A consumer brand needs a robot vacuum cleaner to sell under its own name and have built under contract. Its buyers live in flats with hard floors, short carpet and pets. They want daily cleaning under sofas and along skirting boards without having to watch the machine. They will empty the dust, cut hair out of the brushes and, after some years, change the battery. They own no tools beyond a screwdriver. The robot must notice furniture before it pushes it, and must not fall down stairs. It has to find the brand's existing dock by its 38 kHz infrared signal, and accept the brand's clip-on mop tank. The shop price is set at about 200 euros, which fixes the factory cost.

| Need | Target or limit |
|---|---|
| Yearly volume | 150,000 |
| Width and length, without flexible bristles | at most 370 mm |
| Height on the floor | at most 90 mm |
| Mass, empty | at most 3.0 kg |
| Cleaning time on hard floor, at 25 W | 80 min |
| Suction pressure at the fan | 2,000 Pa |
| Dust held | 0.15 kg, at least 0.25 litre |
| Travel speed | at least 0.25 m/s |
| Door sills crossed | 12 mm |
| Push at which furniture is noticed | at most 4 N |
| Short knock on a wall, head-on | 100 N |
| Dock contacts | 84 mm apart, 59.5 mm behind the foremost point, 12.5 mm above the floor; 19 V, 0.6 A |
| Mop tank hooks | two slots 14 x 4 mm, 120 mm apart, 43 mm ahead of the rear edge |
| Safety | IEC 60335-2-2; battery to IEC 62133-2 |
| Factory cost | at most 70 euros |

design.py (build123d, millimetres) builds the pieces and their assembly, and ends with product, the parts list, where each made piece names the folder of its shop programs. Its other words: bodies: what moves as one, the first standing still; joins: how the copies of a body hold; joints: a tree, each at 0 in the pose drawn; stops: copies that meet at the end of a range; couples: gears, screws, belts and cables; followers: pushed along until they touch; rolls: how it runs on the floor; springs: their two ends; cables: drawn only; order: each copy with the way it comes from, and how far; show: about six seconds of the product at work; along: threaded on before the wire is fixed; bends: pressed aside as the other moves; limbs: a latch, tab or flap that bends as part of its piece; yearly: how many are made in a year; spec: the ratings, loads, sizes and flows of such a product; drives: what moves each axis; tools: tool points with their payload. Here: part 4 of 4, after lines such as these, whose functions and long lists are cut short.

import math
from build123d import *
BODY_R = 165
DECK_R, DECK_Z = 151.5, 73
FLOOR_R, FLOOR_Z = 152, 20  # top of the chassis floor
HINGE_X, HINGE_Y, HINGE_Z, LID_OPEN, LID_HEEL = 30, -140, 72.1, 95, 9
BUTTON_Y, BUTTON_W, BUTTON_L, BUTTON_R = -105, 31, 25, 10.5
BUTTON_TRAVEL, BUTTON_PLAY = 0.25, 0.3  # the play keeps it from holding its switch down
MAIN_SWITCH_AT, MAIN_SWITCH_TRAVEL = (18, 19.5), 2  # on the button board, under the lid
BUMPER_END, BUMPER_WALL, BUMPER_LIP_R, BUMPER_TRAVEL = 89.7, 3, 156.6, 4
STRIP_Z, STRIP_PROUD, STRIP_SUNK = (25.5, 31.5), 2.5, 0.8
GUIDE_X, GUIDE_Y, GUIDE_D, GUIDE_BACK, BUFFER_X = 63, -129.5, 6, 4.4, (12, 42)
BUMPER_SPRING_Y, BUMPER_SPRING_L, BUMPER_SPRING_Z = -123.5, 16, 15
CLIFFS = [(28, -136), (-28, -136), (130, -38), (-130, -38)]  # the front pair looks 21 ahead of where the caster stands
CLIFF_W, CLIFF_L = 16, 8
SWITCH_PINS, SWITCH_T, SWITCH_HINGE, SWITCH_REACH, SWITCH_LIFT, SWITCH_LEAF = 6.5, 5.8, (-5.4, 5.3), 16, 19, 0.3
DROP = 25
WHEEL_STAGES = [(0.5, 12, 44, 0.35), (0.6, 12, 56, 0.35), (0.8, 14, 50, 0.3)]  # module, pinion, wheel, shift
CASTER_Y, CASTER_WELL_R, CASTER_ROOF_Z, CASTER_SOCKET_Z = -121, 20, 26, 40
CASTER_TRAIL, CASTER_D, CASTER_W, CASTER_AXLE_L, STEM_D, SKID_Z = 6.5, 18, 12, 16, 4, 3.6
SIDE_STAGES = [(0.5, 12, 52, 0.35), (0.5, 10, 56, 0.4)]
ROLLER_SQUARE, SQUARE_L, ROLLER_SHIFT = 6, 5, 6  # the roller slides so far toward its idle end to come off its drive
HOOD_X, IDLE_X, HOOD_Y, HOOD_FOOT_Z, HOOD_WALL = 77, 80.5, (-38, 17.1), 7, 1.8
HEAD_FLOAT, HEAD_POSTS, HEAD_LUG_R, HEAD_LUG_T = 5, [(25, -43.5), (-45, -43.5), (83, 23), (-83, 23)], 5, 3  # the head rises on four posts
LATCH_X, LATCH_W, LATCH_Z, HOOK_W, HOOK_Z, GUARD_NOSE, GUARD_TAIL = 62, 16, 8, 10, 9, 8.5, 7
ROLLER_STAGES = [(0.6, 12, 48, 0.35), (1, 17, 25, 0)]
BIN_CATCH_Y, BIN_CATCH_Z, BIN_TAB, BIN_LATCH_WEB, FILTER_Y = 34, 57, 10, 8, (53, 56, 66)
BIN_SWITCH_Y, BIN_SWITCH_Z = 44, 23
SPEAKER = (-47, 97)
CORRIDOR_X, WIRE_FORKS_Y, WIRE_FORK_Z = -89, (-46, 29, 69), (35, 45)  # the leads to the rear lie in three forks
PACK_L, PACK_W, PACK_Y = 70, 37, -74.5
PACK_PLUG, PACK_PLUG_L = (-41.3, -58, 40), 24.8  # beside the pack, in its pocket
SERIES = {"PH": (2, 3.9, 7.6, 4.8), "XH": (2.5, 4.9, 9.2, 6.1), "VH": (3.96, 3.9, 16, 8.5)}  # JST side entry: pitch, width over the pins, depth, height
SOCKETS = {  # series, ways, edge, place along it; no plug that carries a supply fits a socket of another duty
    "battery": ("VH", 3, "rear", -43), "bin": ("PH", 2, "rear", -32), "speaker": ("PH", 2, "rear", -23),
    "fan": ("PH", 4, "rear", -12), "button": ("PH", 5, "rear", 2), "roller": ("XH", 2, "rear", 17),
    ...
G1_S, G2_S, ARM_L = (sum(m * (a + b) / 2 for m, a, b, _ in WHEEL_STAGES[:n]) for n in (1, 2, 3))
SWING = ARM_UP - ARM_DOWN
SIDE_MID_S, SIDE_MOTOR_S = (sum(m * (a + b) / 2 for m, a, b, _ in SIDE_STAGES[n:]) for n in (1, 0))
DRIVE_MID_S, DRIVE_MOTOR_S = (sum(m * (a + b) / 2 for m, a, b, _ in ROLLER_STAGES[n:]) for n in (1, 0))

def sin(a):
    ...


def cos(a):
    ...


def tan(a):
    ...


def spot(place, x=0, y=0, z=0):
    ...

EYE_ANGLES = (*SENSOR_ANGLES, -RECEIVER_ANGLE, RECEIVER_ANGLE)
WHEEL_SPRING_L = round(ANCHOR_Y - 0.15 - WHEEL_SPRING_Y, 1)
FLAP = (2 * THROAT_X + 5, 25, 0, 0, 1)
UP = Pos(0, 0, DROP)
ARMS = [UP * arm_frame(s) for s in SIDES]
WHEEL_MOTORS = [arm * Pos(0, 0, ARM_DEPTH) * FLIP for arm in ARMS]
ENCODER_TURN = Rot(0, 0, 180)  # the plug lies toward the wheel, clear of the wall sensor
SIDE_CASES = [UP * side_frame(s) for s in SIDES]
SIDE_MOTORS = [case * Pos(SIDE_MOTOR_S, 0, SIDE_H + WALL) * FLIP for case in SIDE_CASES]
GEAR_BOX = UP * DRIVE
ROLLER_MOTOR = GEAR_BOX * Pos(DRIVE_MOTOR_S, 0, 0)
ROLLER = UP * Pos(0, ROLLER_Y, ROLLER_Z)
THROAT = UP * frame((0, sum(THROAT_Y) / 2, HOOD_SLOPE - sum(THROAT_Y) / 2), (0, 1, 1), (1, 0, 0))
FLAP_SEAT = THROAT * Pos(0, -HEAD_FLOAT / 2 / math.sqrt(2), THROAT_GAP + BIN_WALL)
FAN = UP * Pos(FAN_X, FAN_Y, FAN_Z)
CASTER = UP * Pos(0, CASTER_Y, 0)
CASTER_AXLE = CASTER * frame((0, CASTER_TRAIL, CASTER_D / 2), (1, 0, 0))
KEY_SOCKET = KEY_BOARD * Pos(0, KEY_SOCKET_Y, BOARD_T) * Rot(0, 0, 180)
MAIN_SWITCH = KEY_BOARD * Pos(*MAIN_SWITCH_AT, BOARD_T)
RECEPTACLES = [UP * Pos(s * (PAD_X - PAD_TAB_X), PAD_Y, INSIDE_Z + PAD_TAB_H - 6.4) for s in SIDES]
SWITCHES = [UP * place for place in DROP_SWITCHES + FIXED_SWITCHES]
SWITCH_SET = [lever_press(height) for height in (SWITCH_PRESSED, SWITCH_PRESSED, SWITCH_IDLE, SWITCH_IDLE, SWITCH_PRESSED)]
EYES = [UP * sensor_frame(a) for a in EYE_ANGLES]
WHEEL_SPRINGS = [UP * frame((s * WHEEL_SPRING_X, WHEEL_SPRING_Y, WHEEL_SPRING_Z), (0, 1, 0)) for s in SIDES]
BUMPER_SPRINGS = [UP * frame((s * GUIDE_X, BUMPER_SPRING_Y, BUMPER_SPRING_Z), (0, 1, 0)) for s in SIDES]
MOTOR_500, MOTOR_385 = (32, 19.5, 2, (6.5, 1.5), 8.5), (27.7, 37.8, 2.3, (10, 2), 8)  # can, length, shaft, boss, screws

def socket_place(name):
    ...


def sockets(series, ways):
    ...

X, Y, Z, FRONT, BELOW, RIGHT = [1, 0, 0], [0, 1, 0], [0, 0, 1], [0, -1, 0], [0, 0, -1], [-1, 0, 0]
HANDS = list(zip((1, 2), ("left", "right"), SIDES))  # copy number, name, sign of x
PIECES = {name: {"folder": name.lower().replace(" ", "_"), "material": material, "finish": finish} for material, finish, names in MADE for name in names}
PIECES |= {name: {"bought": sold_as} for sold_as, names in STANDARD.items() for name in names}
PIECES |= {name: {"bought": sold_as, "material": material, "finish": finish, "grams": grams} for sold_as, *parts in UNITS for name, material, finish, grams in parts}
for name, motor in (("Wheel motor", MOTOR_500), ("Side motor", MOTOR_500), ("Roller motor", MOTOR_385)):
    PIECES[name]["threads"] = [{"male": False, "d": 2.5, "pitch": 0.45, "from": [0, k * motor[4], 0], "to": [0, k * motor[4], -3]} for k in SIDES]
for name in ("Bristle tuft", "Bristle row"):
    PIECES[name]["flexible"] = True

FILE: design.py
def copies(name, last, first=1):
    return [f"{name}-{k}" for k in range(first, last + 1)]


def nth(n, *names):
    return [f"{name}-{n}" for name in names]


def point(place, x=0, y=0, z=0):
    return [round(v, 3) for v in spot(place, x, y, z)]


def heading(place, x=0, y=0, z=1):
    return [round(b - a, 4) for a, b in zip(spot(place), spot(place, x, y, z))]


def hinge(name, on, at, axis, **more):
    return {"name": name, "type": "hinge", "on": on, "moves": name, "at": at, "axis": axis, **more}


def slide(name, at, axis, travel, start=0, **more):
    return {"name": name, "type": "slide", "on": "frame", "moves": name, "at": at, "axis": axis, "range": [start, travel], **more}


def train(stages, joints, gears):
    """Couples of a greased spur gear train, whose stages are given from the motor to the output."""
    return [{"follows": joints[k], "drive": joints[k + 1], "ratio": -stage[2] / stage[1], "between": gears[k:k + 2]} for k, stage in enumerate(stages)][::-1]


def put(what, way=None, travel=0, **more):
    return {"put": [what] if isinstance(what, str) else what, **({"from": way, "travel": travel} if way else {}), **more}


def group(name, *steps):
    return {"group": name, "steps": list(steps)}


BODIES = {
    "frame": ["Chassis-1"],
    "lid": ["Lid-1", "Lid magnet-1", *copies("Hinge pin", 2)],
    "button": ["Button-1", "Key plunger-1"],  # the button only stands on the plunger, whose dome lifts it
    "bumper": ["Bumper-1", "Window-1", "Rub strip-1", "Bumper trim-1", *copies("Trim screw", 4)],
    "bin": [*nth(1, "Bin", "Bin cover", "Cover seal", "Bin flap", "Mesh filter", "Fine filter", "Filter band"), "Magnet-3"],
    "caster": nth(1, "Caster fork", "Caster stem", "Stem clip", "Caster axle"),
    "caster roller": ["Caster roller-1"],
    "main switch": ["Main switch knob-1"],
    "head": [*nth(1, "Brush housing", "Guard", "Floor lip", "Throat seal", "Roller gear case", "Roller gear cover", "Roller motor", "Roller gear pin", "Bearing block", "Drive bearing outer", "Gear cover screw"),
             *copies("Roller bearing outer", 2), *copies("Roller motor screw", 2), *copies("Gear case screw", 2)],
    "roller": [*nth(1, "Roller tube", "Drive cap", "Idle cap", "Drive bearing inner", "Roller output gear"), *copies("Roller bearing inner", 2), *copies("Bristle row", 2), *copies("Roller blade", 2)],
    "roller middle gear": ["Roller middle gear-1"],
    "roller rotor": ["Roller motor shaft-1", "Roller pinion-1"],
    "fan": ["Impeller-1"],
}
JOINTS = [
    # Two magnets hold the lid shut, and it rests open past centre on its stop; a hand holds it only in between
    hinge("lid", "frame", point(UP, 0, HINGE_Y, HINGE_Z), X, range=[0, LID_OPEN], holds_by="hand"),
    slide("button", point(UP, 0, BUTTON_Y, DECK_Z), BELOW, BUTTON_TRAVEL, -BUTTON_PLAY),
    slide("main switch", point(MAIN_SWITCH, z=3), X, MAIN_SWITCH_TRAVEL, holds_by=["Main switch knob-1", "Main switch-1"], after={"lid": LID_OPEN}),  # it stands at "on"
    # The bumper also floats 2.4 to each side and yaws 1.5 degrees: a knock from any bearing works a switch with under 3 N
    slide("bumper", point(UP, 0, GUIDE_Y, FLOOR_Z), Y, BUMPER_TRAVEL),
    # Besides its weight, two magnets hold the bin down with 10 N; its seals push it up with 3 N
    slide("bin", point(UP, 0, BIN_CATCH_Y, FLOOR_Z), Z, 60, comes_out=True, lifts_off=True, after={"lid": LID_OPEN}),
    hinge("caster", "frame", point(CASTER, 0, 0, CASTER_ROOF_Z), Z),
    hinge("caster roller", "caster", point(CASTER_AXLE), X),
    slide("head", point(ROLLER), Z, HEAD_FLOAT, holds_by="load"),  # the floor lifts it; the posts' play also lets one end rise alone
    hinge("roller", "head", point(ROLLER), X),
    hinge("roller middle gear", "head", point(GEAR_BOX, DRIVE_MID_S, 0, 6), X),
    hinge("roller rotor", "head", point(ROLLER_MOTOR), X),
    hinge("fan", "frame", point(FAN, 0, 0, 8), Z),
]

JOINS = [
    ["Window-1", "Bumper-1", "glue"], ["Rub strip-1", "Bumper-1", "glue"], ["Magnet-1", "Top housing-1", "glue"], ["Lid magnet-1", "Lid-1", "glue"],
    ["Magnet-2", "Chassis-1", "glue"], ["Magnet-3", "Bin-1", "glue"], ["Cover seal-1", "Bin cover-1", "glue"],
    ["Caster stem-1", "Caster fork-1", "press"], ["Caster axle-1", "Caster fork-1", "snap"], ["Stem clip-1", "Caster stem-1", "snap"],
    ["Guard-1", "Brush housing-1", "snap"], ["Floor lip-1", "Guard-1", "glue"], ["Throat seal-1", "Brush housing-1", "glue"],
    *[[copy, "Roller tube-1", "glue"] for copy in ("Drive cap-1", "Idle cap-1", *copies("Bristle row", 2), *copies("Roller blade", 2))],
    ["Roller bearing inner-1", "Idle cap-1", "press"], ["Roller bearing outer-1", "Bearing block-1", "press"],
    ["Roller bearing inner-2", "Roller output gear-1", "press"], ["Roller bearing outer-2", "Roller gear cover-1", "press"],
    ["Drive bearing inner-1", "Roller output gear-1", "press"], ["Drive bearing outer-1", "Roller gear case-1", "press"],
    ["Roller pinion-1", "Roller motor shaft-1", "press"], ["Mesh filter-1", "Fine filter-1", "press"], ["Exhaust foam-1", "Exhaust duct-1", "glue"],
    *[[copy, "Chassis-1", "press"] for copy in copies("Cliff sensor", 4) + copies("Charging pad", 2)], *[[*nth(n, "Receptacle", "Charging pad"), "press"] for n in (1, 2)],
    ["Bin flap-1", "Bin-1", "glue"],  # along its upper edge only
    ["Bin cover-1", "Bin-1", "snap"], ["Duct cover-1", "Inlet duct-1", "weld"], ["Duct seal-1", "Inlet duct-1", "glue"], ["Fan seal-1", "Fan-1", "glue"],
    ["Pack pad-1", "Chassis-1", "glue"], ["Speaker-1", "Chassis-1", "glue"], *[[copy, "Button board-1", "solder"] for copy in ("Key switch-1", "Main switch-1", "Connector PH5-2")],
]
BOARD_SOCKETS = [copy for series, ways in sorted({kind[:2] for kind in SOCKETS.values()}) for copy in copies(f"Connector {series}{ways}", len(sockets(series, ways)))]
JOINS += [[copy, "Main board-1", "solder"] for copy in BOARD_SOCKETS]
COUPLES = train(ROLLER_STAGES, ["roller rotor", "roller middle gear", "roller"], nth(1, "Roller pinion", "Roller middle gear", "Roller output gear"))
DRIVES = [{"joint": "roller", "by": ["Roller motor-1", "Roller motor shaft-1"], "rated": 0.038, "peak": 0.16, "speed": 8100},
          {"joint": "fan", "by": ["Fan-1", "Impeller-1"], "rated": 0.008, "peak": 0.02, "speed": 96000}]
STOPS = [{"joint": "lid", "at": 0, "between": ["Lid-1", "Top housing-1"]}, {"joint": "lid", "at": LID_OPEN, "between": ["Lid-1", "Top housing-1"]},
         {"joint": "button", "at": -BUTTON_PLAY, "between": ["Button-1", "Top housing-1"]}, {"joint": "button", "at": BUTTON_TRAVEL, "between": ["Key plunger-1", "Key switch-1"]},
         *[{"joint": "bumper", "at": at, "between": ["Bumper trim-1", "Chassis-1"]} for at in (0, BUMPER_TRAVEL)], {"joint": "bin", "at": 0, "between": ["Bin-1", "Chassis-1"]},
         {"joint": "head", "at": 0, "between": ["Brush housing-1", "Chassis-1"]}, {"joint": "head", "at": HEAD_FLOAT, "between": ["Brush housing-1", "Head washer-1"]},
         *[{"joint": "main switch", "at": at, "between": ["Main switch knob-1", "Main switch-1"]} for at in (0, MAIN_SWITCH_TRAVEL)]]
SPRINGS, FOLLOWERS, MODULES = [], [], []
for k, (name, works) in enumerate(zip(("left drop switch", "right drop switch", "left bumper switch", "right bumper switch", "bin switch"),
                                      ("Left arm case-1", "Right arm case-1", "Bumper trim-1", "Bumper trim-1", "Bin-1"))):
    BODIES[name] = [f"Switch lever-{k + 1}"]
    JOINTS.append(hinge(name, "frame", point(SWITCHES[k], *SWITCH_HINGE), heading(SWITCHES[k], z=-1), range=[-SWITCH_SET[k], SWITCH_LIFT - SWITCH_SET[k]]))
    FOLLOWERS.append({"joint": name, "between": [f"Switch lever-{k + 1}", works], "toward": -1})
for n, side, s in HANDS:
    arm, case, out, inward = ARMS[n - 1], SIDE_CASES[n - 1], [s, 0, 0], [-s, 0, 0]
    arm_case, housing = f"{side.title()} arm case-1", f"{side.title()} wheel housing-1"
    wheel_joints = [f"{side} {name}" for name in ("wheel rotor", "first gear", "second gear", "wheel")]
    wheel_gears = nth(n, "Motor pinion", "First wheel gear", "Second wheel gear", "Axle gear")
    brush_joints = [f"{side} {name}" for name in ("brush rotor", "brush gear", "brush")]
    brush_gears = [f"Motor pinion-{n + 2}", *nth(n, "Side middle gear", "Side output gear")]
    tufts, arm_screws = copies("Bristle tuft", 3 * n, 3 * n - 2), copies("Arm screw", 4 * n, 4 * n - 3)
    BODIES[f"{side} arm"] = [arm_case, *nth(n, "Arm cover", "Wheel motor", "First gear pin", "Second gear pin", "Axle bearing outer"), *copies("Motor screw", 2 * n, 2 * n - 1), *arm_screws]
    BODIES |= {joint: [gear] for joint, gear in zip(wheel_joints + brush_joints, wheel_gears + brush_gears)}
    BODIES[f"{side} wheel rotor"] += nth(n, "Wheel motor shaft")
    BODIES[f"{side} wheel"] += nth(n, "Wheel", "Tyre", "Wheel screw", "Axle bearing inner")
    BODIES[f"{side} brush rotor"] += nth(n, "Side motor shaft")
    BODIES[f"{side} brush"] += nth(n, "Brush hub", "Brush screw") + tufts
    JOINTS += [hinge(f"{side} arm", "frame", point(arm), X, range=[0, round(SWING, 2)]),
               *[hinge(joint, f"{side} arm", point(arm, along_arm, 0, 8), X) for joint, along_arm in zip(wheel_joints, (0, G1_S, G2_S, ARM_L))],
               *[hinge(joint, "frame", point(case, along_case, 0, 6), [0, 0, -s]) for joint, along_case in zip(brush_joints, (SIDE_MOTOR_S, SIDE_MID_S, 0))]]
    JOINS += [[f"Hinge pin-{n}", "Lid-1", "press"], [*nth(n, "Tyre", "Wheel"), "overmould"],
              [f"Axle bearing outer-{n}", arm_case, "press"], [*nth(n, "Axle bearing inner", "Axle gear"), "press"],
              [*nth(n, "Motor pinion", "Wheel motor shaft"), "press"], [brush_gears[0], f"Side motor shaft-{n}", "press"],
              *[[f"Brush hub-{n}", tuft, "overmould"] for tuft in tufts]]
    COUPLES += train(WHEEL_STAGES, wheel_joints, wheel_gears) + train(SIDE_STAGES, brush_joints, brush_gears)
    DRIVES += [{"joint": f"{side} wheel", "by": nth(n, "Wheel motor", "Wheel motor shaft"), "rated": 0.11, "peak": 0.65, "speed": 500},
               {"joint": f"{side} brush", "by": nth(n, "Side motor", "Side motor shaft"), "rated": 0.03, "peak": 0.16, "speed": 1020}]
    STOPS += [{"joint": f"{side} arm", "at": at, "between": [arm_case, housing]} for at in (0, round(SWING, 2))]
    SPRINGS += [{"copy": f"Wheel spring-{n}", "from": [f"{side} arm", point(WHEEL_SPRINGS[n - 1])], "to": ["frame", point(WHEEL_SPRINGS[n - 1], z=WHEEL_SPRING_L)]},
                {"copy": f"Bumper spring-{n}", "from": ["bumper", point(BUMPER_SPRINGS[n - 1])], "to": ["frame", point(BUMPER_SPRINGS[n - 1], z=BUMPER_SPRING_L)]}]
    MODULES += [
        group(f"{side} wheel", put(f"Wheel-{n}"), put(f"Tyre-{n}", out, 20)),
        group(f"{side} arm", put(arm_case), put(nth(n, "Axle bearing inner", "Axle bearing outer"), inward, 20),
              put(nth(n, "Wheel motor", "Wheel motor shaft"), out, 15), put(copies("Motor screw", 2 * n, 2 * n - 1), inward, 20),
              put(nth(n, "First gear pin", "Second gear pin"), inward, 20),  # the first one stands on the motor's face
              *[put(wheel_gears[k], inward, 32) for k in (0, 1, 3, 2)], put(f"Arm cover-{n}", inward, 10), put(arm_screws, inward, 12), put(f"@{side} wheel", out, 15), put(f"Wheel screw-{n}", out, 20)),
        put(f"@{side} arm", Z, 75), put(housing, [0, sin(SWING / 2), cos(SWING / 2)], 40), put(copies("Housing screw", 3 * n, 3 * n - 2), Z, 40),
        put(nth(n, "Microswitch", "Switch lever"), Z, 15), put(f"Wheel spring-{n}", Z, 15),
        group(f"{side} side lid", put(f"Side gear lid-{n}"), put(nth(n, "Side motor", "Side motor shaft"), Z, 15),
              put(copies("Motor screw", 2 * n + 4, 2 * n + 3), BELOW, 10), put(brush_gears[0], BELOW, 12)),
        group(f"{side} side drive", put(f"Side gear case-{n}"), put(f"Side gear pin-{n}", Z, 15), put(brush_gears[2], Z, 25), put(brush_gears[1], Z, 15), put(f"@{side} side lid", Z, 15)),
        put(f"@{side} side drive", Z, 55), put(copies("Side drive screw", 2 * n, 2 * n - 1), Z, 40),
        group(f"{side} brush", put(tufts), put(f"Brush hub-{n}", Z, 15)),
    ]
ORDER = [
    put("Chassis-1"),
    group("caster roller", put("Caster roller-1"), put("Caster axle-1", X, 20)),
    group("caster", put("Caster fork-1"), put("Caster stem-1", BELOW, 35), put("@caster roller", BELOW, 25)),
    put("@caster", BELOW, 35), put("Stem clip-1", RIGHT, 10), put("Speaker-1", Z, 50), put("Pack pad-1", BELOW, 45), put("Magnet-2", Z, 45),
    put(copies("Cliff sensor", 4), BELOW, 12), put(copies("Charging pad", 2), BELOW, 15), put(copies("Receptacle", 2), Z, 40),
    *[put(nth(n, "Microswitch", "Switch lever"), Z, 45) for n in (3, 4, 5)], put(copies("Switch screw", 3), Z, 45),
    *MODULES,
    group("roller motor", put(nth(1, "Roller motor", "Roller motor shaft")), put("Roller pinion-1", X, 12)),
    group("gear cover", put("Roller gear cover-1"), put(nth(2, "Roller bearing inner", "Roller bearing outer"), RIGHT, 8)),
    group("roller drive", put("Roller gear case-1"), put(nth(1, "Drive bearing inner", "Drive bearing outer"), X, 18), put("Roller gear pin-1", X, 15),
          put("@roller motor", RIGHT, 15), put(copies("Roller motor screw", 2), X, 15),
          put("Roller middle gear-1", X, 15), put("Roller output gear-1", X, 20), put("@gear cover", X, 8), put("Gear cover screw-1", X, 12)),
    group("brush head", put("Brush housing-1"), put("Throat seal-1", heading(THROAT), 15), put("@roller drive", X, 55), put(copies("Gear case screw", 2), X, 25)),
    put("@brush head", Z, 60), put(copies("Head washer", 4), Z, 50), put(copies("Head screw", 4), Z, 50),
    group("fan", put(["Fan-1", "Impeller-1"]), put(copies("Grommet", 3), Z, 10), put("Fan seal-1", Z, 10)),
    put("@fan", Z, 45), put(copies("Fan washer", 3), Z, 30), put(copies("Fan screw", 3), Z, 30),
    group("exhaust", put("Exhaust duct-1"), put("Exhaust foam-1", BELOW, 35)), put("@exhaust", Z, 45),
    group("duct", put("Inlet duct-1"), put("Duct cover-1", Z, 5), put("Duct seal-1", FRONT, 10)), put("@duct", Z, 20), put(copies("Duct screw", 5), Z, 50),
    group("sensors", put("Sensor carrier-1"), put(copies("Obstacle sensor", 7) + copies("Dock receiver", 2), Z, 25), put(copies("Sensor screw", 9), Z, 25)),
    put("@sensors", Z, 50), put(copies("Carrier screw", 4), Z, 30),
    group("main board", put("Main board-1"), put(BOARD_SOCKETS, Z, 10)), put("@main board", Z, 20), put(copies("Board screw", 4), Z, 20),
    group("button board", put("Button board-1"), put(["Key switch-1", "Key plunger-1"], Z, 10), put(nth(1, "Main switch", "Main switch knob"), Z, 10), put("Connector PH5-2", Z, 10)),
    group("top", put("Top housing-1"), put("Magnet-1", BELOW, 10), put("Button-1", BELOW, 15), put("@button board", BELOW, 15), put(copies("Button board screw", 2), BELOW, 10)),
    put("@top", Z, 60), put(copies("Top screw", 6), BELOW, 60), put("Rear panel-1", Z, 60), put(copies("Panel screw", 2), BELOW, 20),
    group("bin cover", put("Bin cover-1"), put("Cover seal-1", BELOW, 20)),
    group("filters", put(["Fine filter-1", "Filter band-1"]), put("Mesh filter-1", FRONT, 8)),
    group("bin", put("Bin-1"), put("Magnet-3", BELOW, 8), put("Bin flap-1", heading(THROAT), 50), put("@filters", Z, 52), put("@bin cover", Z, 25)),
    put("@bin", Z, 60),
    group("lid", put("Lid-1"), put("Lid magnet-1", BELOW, 8)), put("@lid", Z, 12), put("Hinge pin-1", X, 150), put("Hinge pin-2", RIGHT, 150),
    group("bumper", put("Bumper-1"), put("Window-1", FRONT, 150), put("Rub strip-1", FRONT, 150)), put("@bumper", FRONT, 170),
    group("trim", put("Bumper trim-1"), put(copies("Bumper spring", 2), Y, 6)), put("@trim", BELOW, 20), put(copies("Trim screw", 4), BELOW, 20),
    put("Pack connector-1", BELOW, 40), put("Battery pack-1", BELOW, 42), put("Bottom cover-1", BELOW, 50), put(copies("Bottom screw", 6), BELOW, 20),
    group("idle end", put("Bearing block-1"), put(nth(1, "Roller bearing inner", "Roller bearing outer"), X, 8)),
    group("roller", put("Roller tube-1"), put("Bristle row-1", Z, 8), put("Bristle row-2", BELOW, 8), put("Roller blade-1", FRONT, 8), put("Roller blade-2", Y, 8),
          put("Drive cap-1", X, 10), put("Idle cap-1", RIGHT, 10), put("@idle end", RIGHT, 10)),
    put("@roller", path=[[-ROLLER_SHIFT, 0, 0], [0, 0, -45]]),
    group("guard", put("Guard-1"), put("Floor lip-1", BELOW, 8)),
    put("@guard", turn={"at": point(UP, 0, HOOD_Y[0] - 0.7, HOOK_Z), "axis": RIGHT, "angle": 15}, path=[[0, -2.2, 0], [0, 0, -25]]),
    put("@left brush", BELOW, 15), put("@right brush", BELOW, 15), put(copies("Brush screw", 2), BELOW, 15),
]


def lead(d, colour, *corners, end="frame"):
    """A lead through its corners, which are rounded to a little over three diameters."""
    corners = [Vector(corner) for corner in corners]
    ways = [(b - a).normalized() for a, b in zip(corners, corners[1:])]
    stations = [(corners[0], ways[0])]
    for corner, before, after in zip(corners[1:], ways, ways[1:]):
        reach = 3.2 * d * tan(before.get_angle(after) / 2)
        stations += [(corner - before * reach, before), (corner + after * reach, after)]
    through = [["frame", [round(v, 2) for v in at], [round(v, 3) for v in way]] for at, way in [*stations, (corners[-1], ways[-1])]]
    through[-1][0] = end
    return {"d": d, "finish": f"{colour} plastic", "through": through}


def at(x, y, z):
    return x, y, z + DROP


def plug(name, way=None, out=5):
    """Where a lead, or the wire of one way, leaves its plug."""
    series, ways = SOCKETS[name][:2]
    x = 0 if way is None else (way - (ways - 1) / 2) * SERIES[series][0]
    return [spot(socket_place(name), x, -1.5 - ahead, SERIES[series][3] / 2 - 0.1) for ahead in (0, out)]


def tag(motor, sizes, k):
    """The tip of a motor's solder tag."""
    return Vector(spot(motor, 0, k * sizes[0] / 3, -sizes[1] - 2.8))


# Supply rails
#   Pack 14.4 V (12 to 16.8), 1.7 A in use, 2.7 A at full load: in-line connector, socket "battery" (plus, thermistor, minus; 22 AWG), fuse of 5 A, load switch.
#   The load switch feeds all else. The button or the dock closes it and the controller holds it; the main switch (socket "button") keeps it open.
#   Dock 19 V, 0.6 A: two pads, socket "dock", surge diode, and a charger of 16.8 V 0.5 A that works without the controller, on the pack's side of the load switch.
#   3.3 V 0.3 A from the step-down converter: controller, gyroscope, radio, sensors, encoders and the speaker's amplifier.
# Loads, with their drivers and sockets; PWM brings the pack's voltage down to the brushed motors' 12 V
#   Wheel motors, 0.15 A each, 0.75 A stalled: H-bridges that limit at 1.5 A; sockets "wheel" (motor 2, encoder 4).
#   Roller motor, 0.8 A, with a resettable fuse of 1.1 A, and side motors, 0.08 A, 0.33 A stalled: low-side MOSFETs with diode and shunt; sockets "roller" and "brush".
#   Fan, 1.25 A at full suction, with its own driver: socket "fan" (plus, minus, PWM, tacho).
#   Cliff and obstacle sensors, 20 mA pulsed: ADC inputs; dock receivers: timer inputs; sockets "cliff" and "sensors", with a contact for every core.
#   Bumper, drop and bin switches, and the button: inputs with pull-ups. A drop or bin switch is closed while it is safe to run, so a broken lead stops the robot.
#   There is no brake or emergency stop: the button, a drop switch or the bin switch makes the controller turn all drivers off, and the main switch cuts their supply.
WIRE, LANE_Z = 1.1, 59.4
PAIR = ((0, "red"), (1, "black"))


def corridor(start, lane_y, row, column):
    """From a plug to a place in the forks on the right of the bin's bay; and that place's x and z."""
    x, y, z = CORRIDOR_X + 0.7 - 1.4 * column, WIRE_FORKS_Y[0] - 6.5 + 1.4 * row, WIRE_FORK_Z[0] + 0.8 + 1.4 * row
    return [*start, at(-64, lane_y, start[-1][2] - DROP), at(x, y, 53 + 1.4 * column), at(x, y, z)], x, z


# The leads of the button board and the pack have loops, so that the top housing can be lifted and the pack lowered to unplug them
loop_z = spot(KEY_SOCKET, z=2.3)[2]
CABLES = [lead(2.2, "blue", *plug("button", out=8), (-36, -48.5, loop_z), (-36, -68, loop_z), (0, -68, loop_z), spot(KEY_SOCKET, 0, -1.5, 2.3))]
for way, colour in enumerate(("red", "yellow", "black")):
    (x, y, z), gap = Vector(PACK_PLUG) + (1.3, 0, 3 - 3 * way), 1.8 * way
    CABLES += [lead(1.6, colour, *plug("battery", way, 6), at(x, y + 8, z), at(x, y, z)),
               lead(1.6, colour, at(x, y - PACK_PLUG_L, z), at(x, y - 33.8 + gap, z), at(x - 1, y - 33.8 + gap, 15.4 + gap), at(x - 1, y - 8, 15.4 + gap), at(-PACK_L / 2, y - 8, 15.4 + gap))]
for way, colour in enumerate(("red", "black", "blue", "yellow")):
    gap = 1.3 * way
    run, x, z = corridor(plug("fan", way, 19 - gap), -37.5 - gap, 3 - way // 2, way % 2)
    CABLES.append(lead(1.2, colour, *run, at(x, 87 + 1.4 * (way % 2), z), at(-40, 88, 35 - gap), at(-6, 85, 30 - gap), spot(FAN, 19 * cos(235), 19 * sin(235), 8 - gap)))
for way, colour in PAIR:
    k, gap = 1 - 2 * way, 1.3 * way
    motor_tag = tag(ROLLER_MOTOR, MOTOR_385, -k)
    CABLES.append(lead(1.3, colour, *plug("roller", way, 31 - 3 * way), motor_tag + (-8, 16, 6), motor_tag - (8, 0, 0), motor_tag, end="head"))
    run, x, z = corridor(plug("speaker", way, 13.3 - gap), -43.2 - gap, 1, way)
    CABLES.append(lead(WIRE, colour, *run, at(x, 91 + gap, z), at(SPEAKER[0] - 9, 91 + gap, 34), at(SPEAKER[0] - 9, SPEAKER[1] - 3 * k, 30), at(SPEAKER[0] - 9, SPEAKER[1] - 3 * k, FLOOR_Z + 3.6)))
    run, x, z = corridor(plug("bin", way, 10.5 - gap), -46 - gap, 0, way)
    CABLES.append(lead(WIRE, colour, *run, at(x, BIN_SWITCH_Y + 5.08 * way, z), spot(SWITCHES[4], -5.08 * way, -10.5), spot(SWITCHES[4], -5.08 * way, -4.8)))
for n, side, s in HANDS:
    motor, drop, bump, receptacle_at = WHEEL_MOTORS[n - 1] * ENCODER_TURN, SWITCHES[n - 1], SWITCHES[n + 1], spot(RECEPTACLES[n - 1], z=13)
    (front_x, front_y), (side_x, side_y) = CLIFFS[n - 1], CLIFFS[n + 1]
    CABLES += [
        *[lead(d, colour, *plug(f"{side} wheel", way, 10), at(s * 100, -72 + s * (way - 2.5), 58 + way), at(s * (126.5 + 1.1 * k), -63.5 + way, 56.5), at(s * (126.5 + 1.1 * k), -22 + 1.4 * k, 56.5),
               spot(motor, x, 15 * s, z), spot(motor, x, 6 * s, z), end=f"{side} arm")
          for d, colour, way, k, x, z in ((WIRE, "red", 0, 2, -12.6, -24), (WIRE, "black", 1, 0.7, -12.6, -22.4), (2, "grey", 3.5, -1, -10.2, -23))],
        lead(1.2, "white", *plug(f"{side} front cliff", out=4.5), at(s * 41.5, -126, 42), at(s * 41.5, front_y + 0.5, 32), at(s * 41.5, front_y, 14.2), at(front_x + s * CLIFF_W / 2, front_y, 14.2)),
        lead(1.2, "white", *plug(f"{side} side cliff", out=4), at(s * 72, -93, 62), at(s * 102, -80, 60), at(s * 106, -78, 39.5), at(s * 133, -70, 39.5), at(s * 142, -52, 39.5), at(s * 143, side_y, 39.5),
             at(s * 143, side_y, 14.2), at(side_x + s * CLIFF_W / 2, side_y, 14.2)),
        lead(WIRE, PAIR[n - 1][1], *plug("dock", 1 + s, 6), at(2 * s - 3, -127.5, 47), at(s * 26, -116, 47), Vector(receptacle_at) + (0, 0, 7), receptacle_at),
    ]
    for way, colour in PAIR:
        gap, motor_tag = 1.3 * way, tag(SIDE_MOTORS[n - 1], MOTOR_500, s * (2 * way - 1))
        terminal = spot(drop, 5.08 * (2 * way - 1), -9 - gap)  # common and normally closed
        CABLES += [
            lead(WIRE, colour, *plug(f"{side} brush", way, 5), motor_tag - (6 * s, 0, 0), motor_tag - (1.2 * s, 0, 0)),
            lead(WIRE, colour, *plug(f"{side} drop", way if s < 0 else 1 - way, 8), at(s * 86, -68 - gap, 62.9), at(s * (130 + gap), -58 - gap, 62.9), (s * (130 + gap), *terminal[1:]),
                 terminal, spot(drop, 5.08 * (2 * way - 1), -4.8)),
            lead(WIRE, colour, *plug(f"{side} bumper", way if s < 0 else 1 - way, 4 + gap), at(s * (59 + gap), -124.5, 54 + gap), at(s * (62 + gap), -118, 42), spot(bump, -5.08 * way, -8.6)[:2] + (DROP + 40,),
                 spot(bump, -5.08 * way, -8.6), spot(bump, -5.08 * way, -4.8)),
        ]
for a, eye in zip(EYE_ANGLES, EYES):
    s, rank = (1 if a >= 0 else -1), sorted({abs(angle) for angle in EYE_ANGLES}).index(abs(a))
    start = plug("left sensors", 1 + 3 * rank, 5.5) if s > 0 else plug("right sensors", 13 - 3 * rank, 5.5)
    over = {2: [at(s * 36, -131, 52)], 3: [at(s * 42, -130, 63), at(s * 68, -121, 60), at(s * 96, -101, 56)], 4: [at(s * 42, -127.5, 64.5), at(s * 68, -118, 62), at(s * 108, -84, 63), at(s * 128, -62, 60)]}
    CABLES.append(lead(1.2, "white", *start, *over.get(rank, []), spot(eye, 0, 10.5, 3.5), spot(eye, 0, 4.5, 3.5)))


def sweep(start, end, travel, more=None):
    running = {"left brush": 480, "right brush": 480, "roller": 960, "fan": 2400}
    turns = {joint: round(speed * end) for joint, speed in running.items()} | {"roll": travel, "caster roller": round(math.degrees(2 * travel / CASTER_D))}
    return {"move": turns | (more or {}), "seconds": round(end - start, 1), "steady": True}


product = {
    "name": "Robot vacuum cleaner",
    "yearly": 150000,
    "pieces": PIECES,
    "bodies": BODIES,
    "joins": JOINS,
    "joints": JOINTS,
    "stops": STOPS,
    "couples": COUPLES,
    "followers": FOLLOWERS,
    "limbs": [{"name": "flap", "of": "Bin flap-1", "box": [[-FLAP[0], -FLAP[1] / 2 + 4, -1], [FLAP[0], FLAP[1], 2]], "at": point(FLAP_SEAT, 0, -FLAP[1] / 2 + 4, FLAP[4] / 2), "axis": X, "range": [0, 40]}],
    "bends": [["Throat seal-1", "Bin-1"]],
    "springs": SPRINGS,
    "drives": DRIVES,
    "rolls": {"along": FRONT, "wheels": [["left wheel", "Tyre-1"], ["right wheel", "Tyre-2"]]},
    "cables": CABLES,
    "order": ORDER,
    "show": [{"move": {"button": BUTTON_TRAVEL}, "seconds": 0.2}, {"move": {"button": 0}, "seconds": 0.2},
             sweep(0, 1.6, 270), sweep(1.6, 2, 335, {"left arm": 15, "head": HEAD_FLOAT}), sweep(2, 2.4, 400, {"left arm": 0, "right arm": 15}), sweep(2.4, 2.7, 450, {"right arm": 0, "head": 0}),
             sweep(2.7, 2.9, 450 + BUMPER_TRAVEL, {"bumper": BUMPER_TRAVEL}), sweep(2.9, 3.1, 440, {"bumper": 0, "caster": 45}), sweep(3.1, 3.7, 350, {"caster": 180}),
             {"move": {"lid": LID_OPEN}, "seconds": 1}, {"move": {"main switch": MAIN_SWITCH_TRAVEL}, "seconds": 0.2}, {"move": {"bin": 60}, "seconds": 0.8}],
    "tools": [{"on": "Bin-1", "at": point(UP, 0, 30, 35), "payload_kg": 0.15}],
    "spec": {
        "grams": 2500,
        "volts": 14.4, "watts": 25, "run_hours": 1.35,  # 80 minutes on nine tenths of the pack; 35 W at full suction on carpet
        "loads": [{"on": "Bumper-1", "newtons": 100, "way": Y, "at": point(UP, 0, -BODY_R, STRIP_Z[1] + 2)}],  # a short knock on a wall at full speed
        "flows": [{"of": "air", "bar": 0.02, "in": point(UP, 0, 8, 12), "out": point(UP, 0, 40, 36), "open": {"flap": 40}, "bore": 10},  # with the dirt, into the bin
                  {"of": "air", "bar": 0.02, "in": point(UP, 0, 69, 62), "out": point(UP, -63, 143, 38)}],  # from behind the filters, through the fan
    },
}
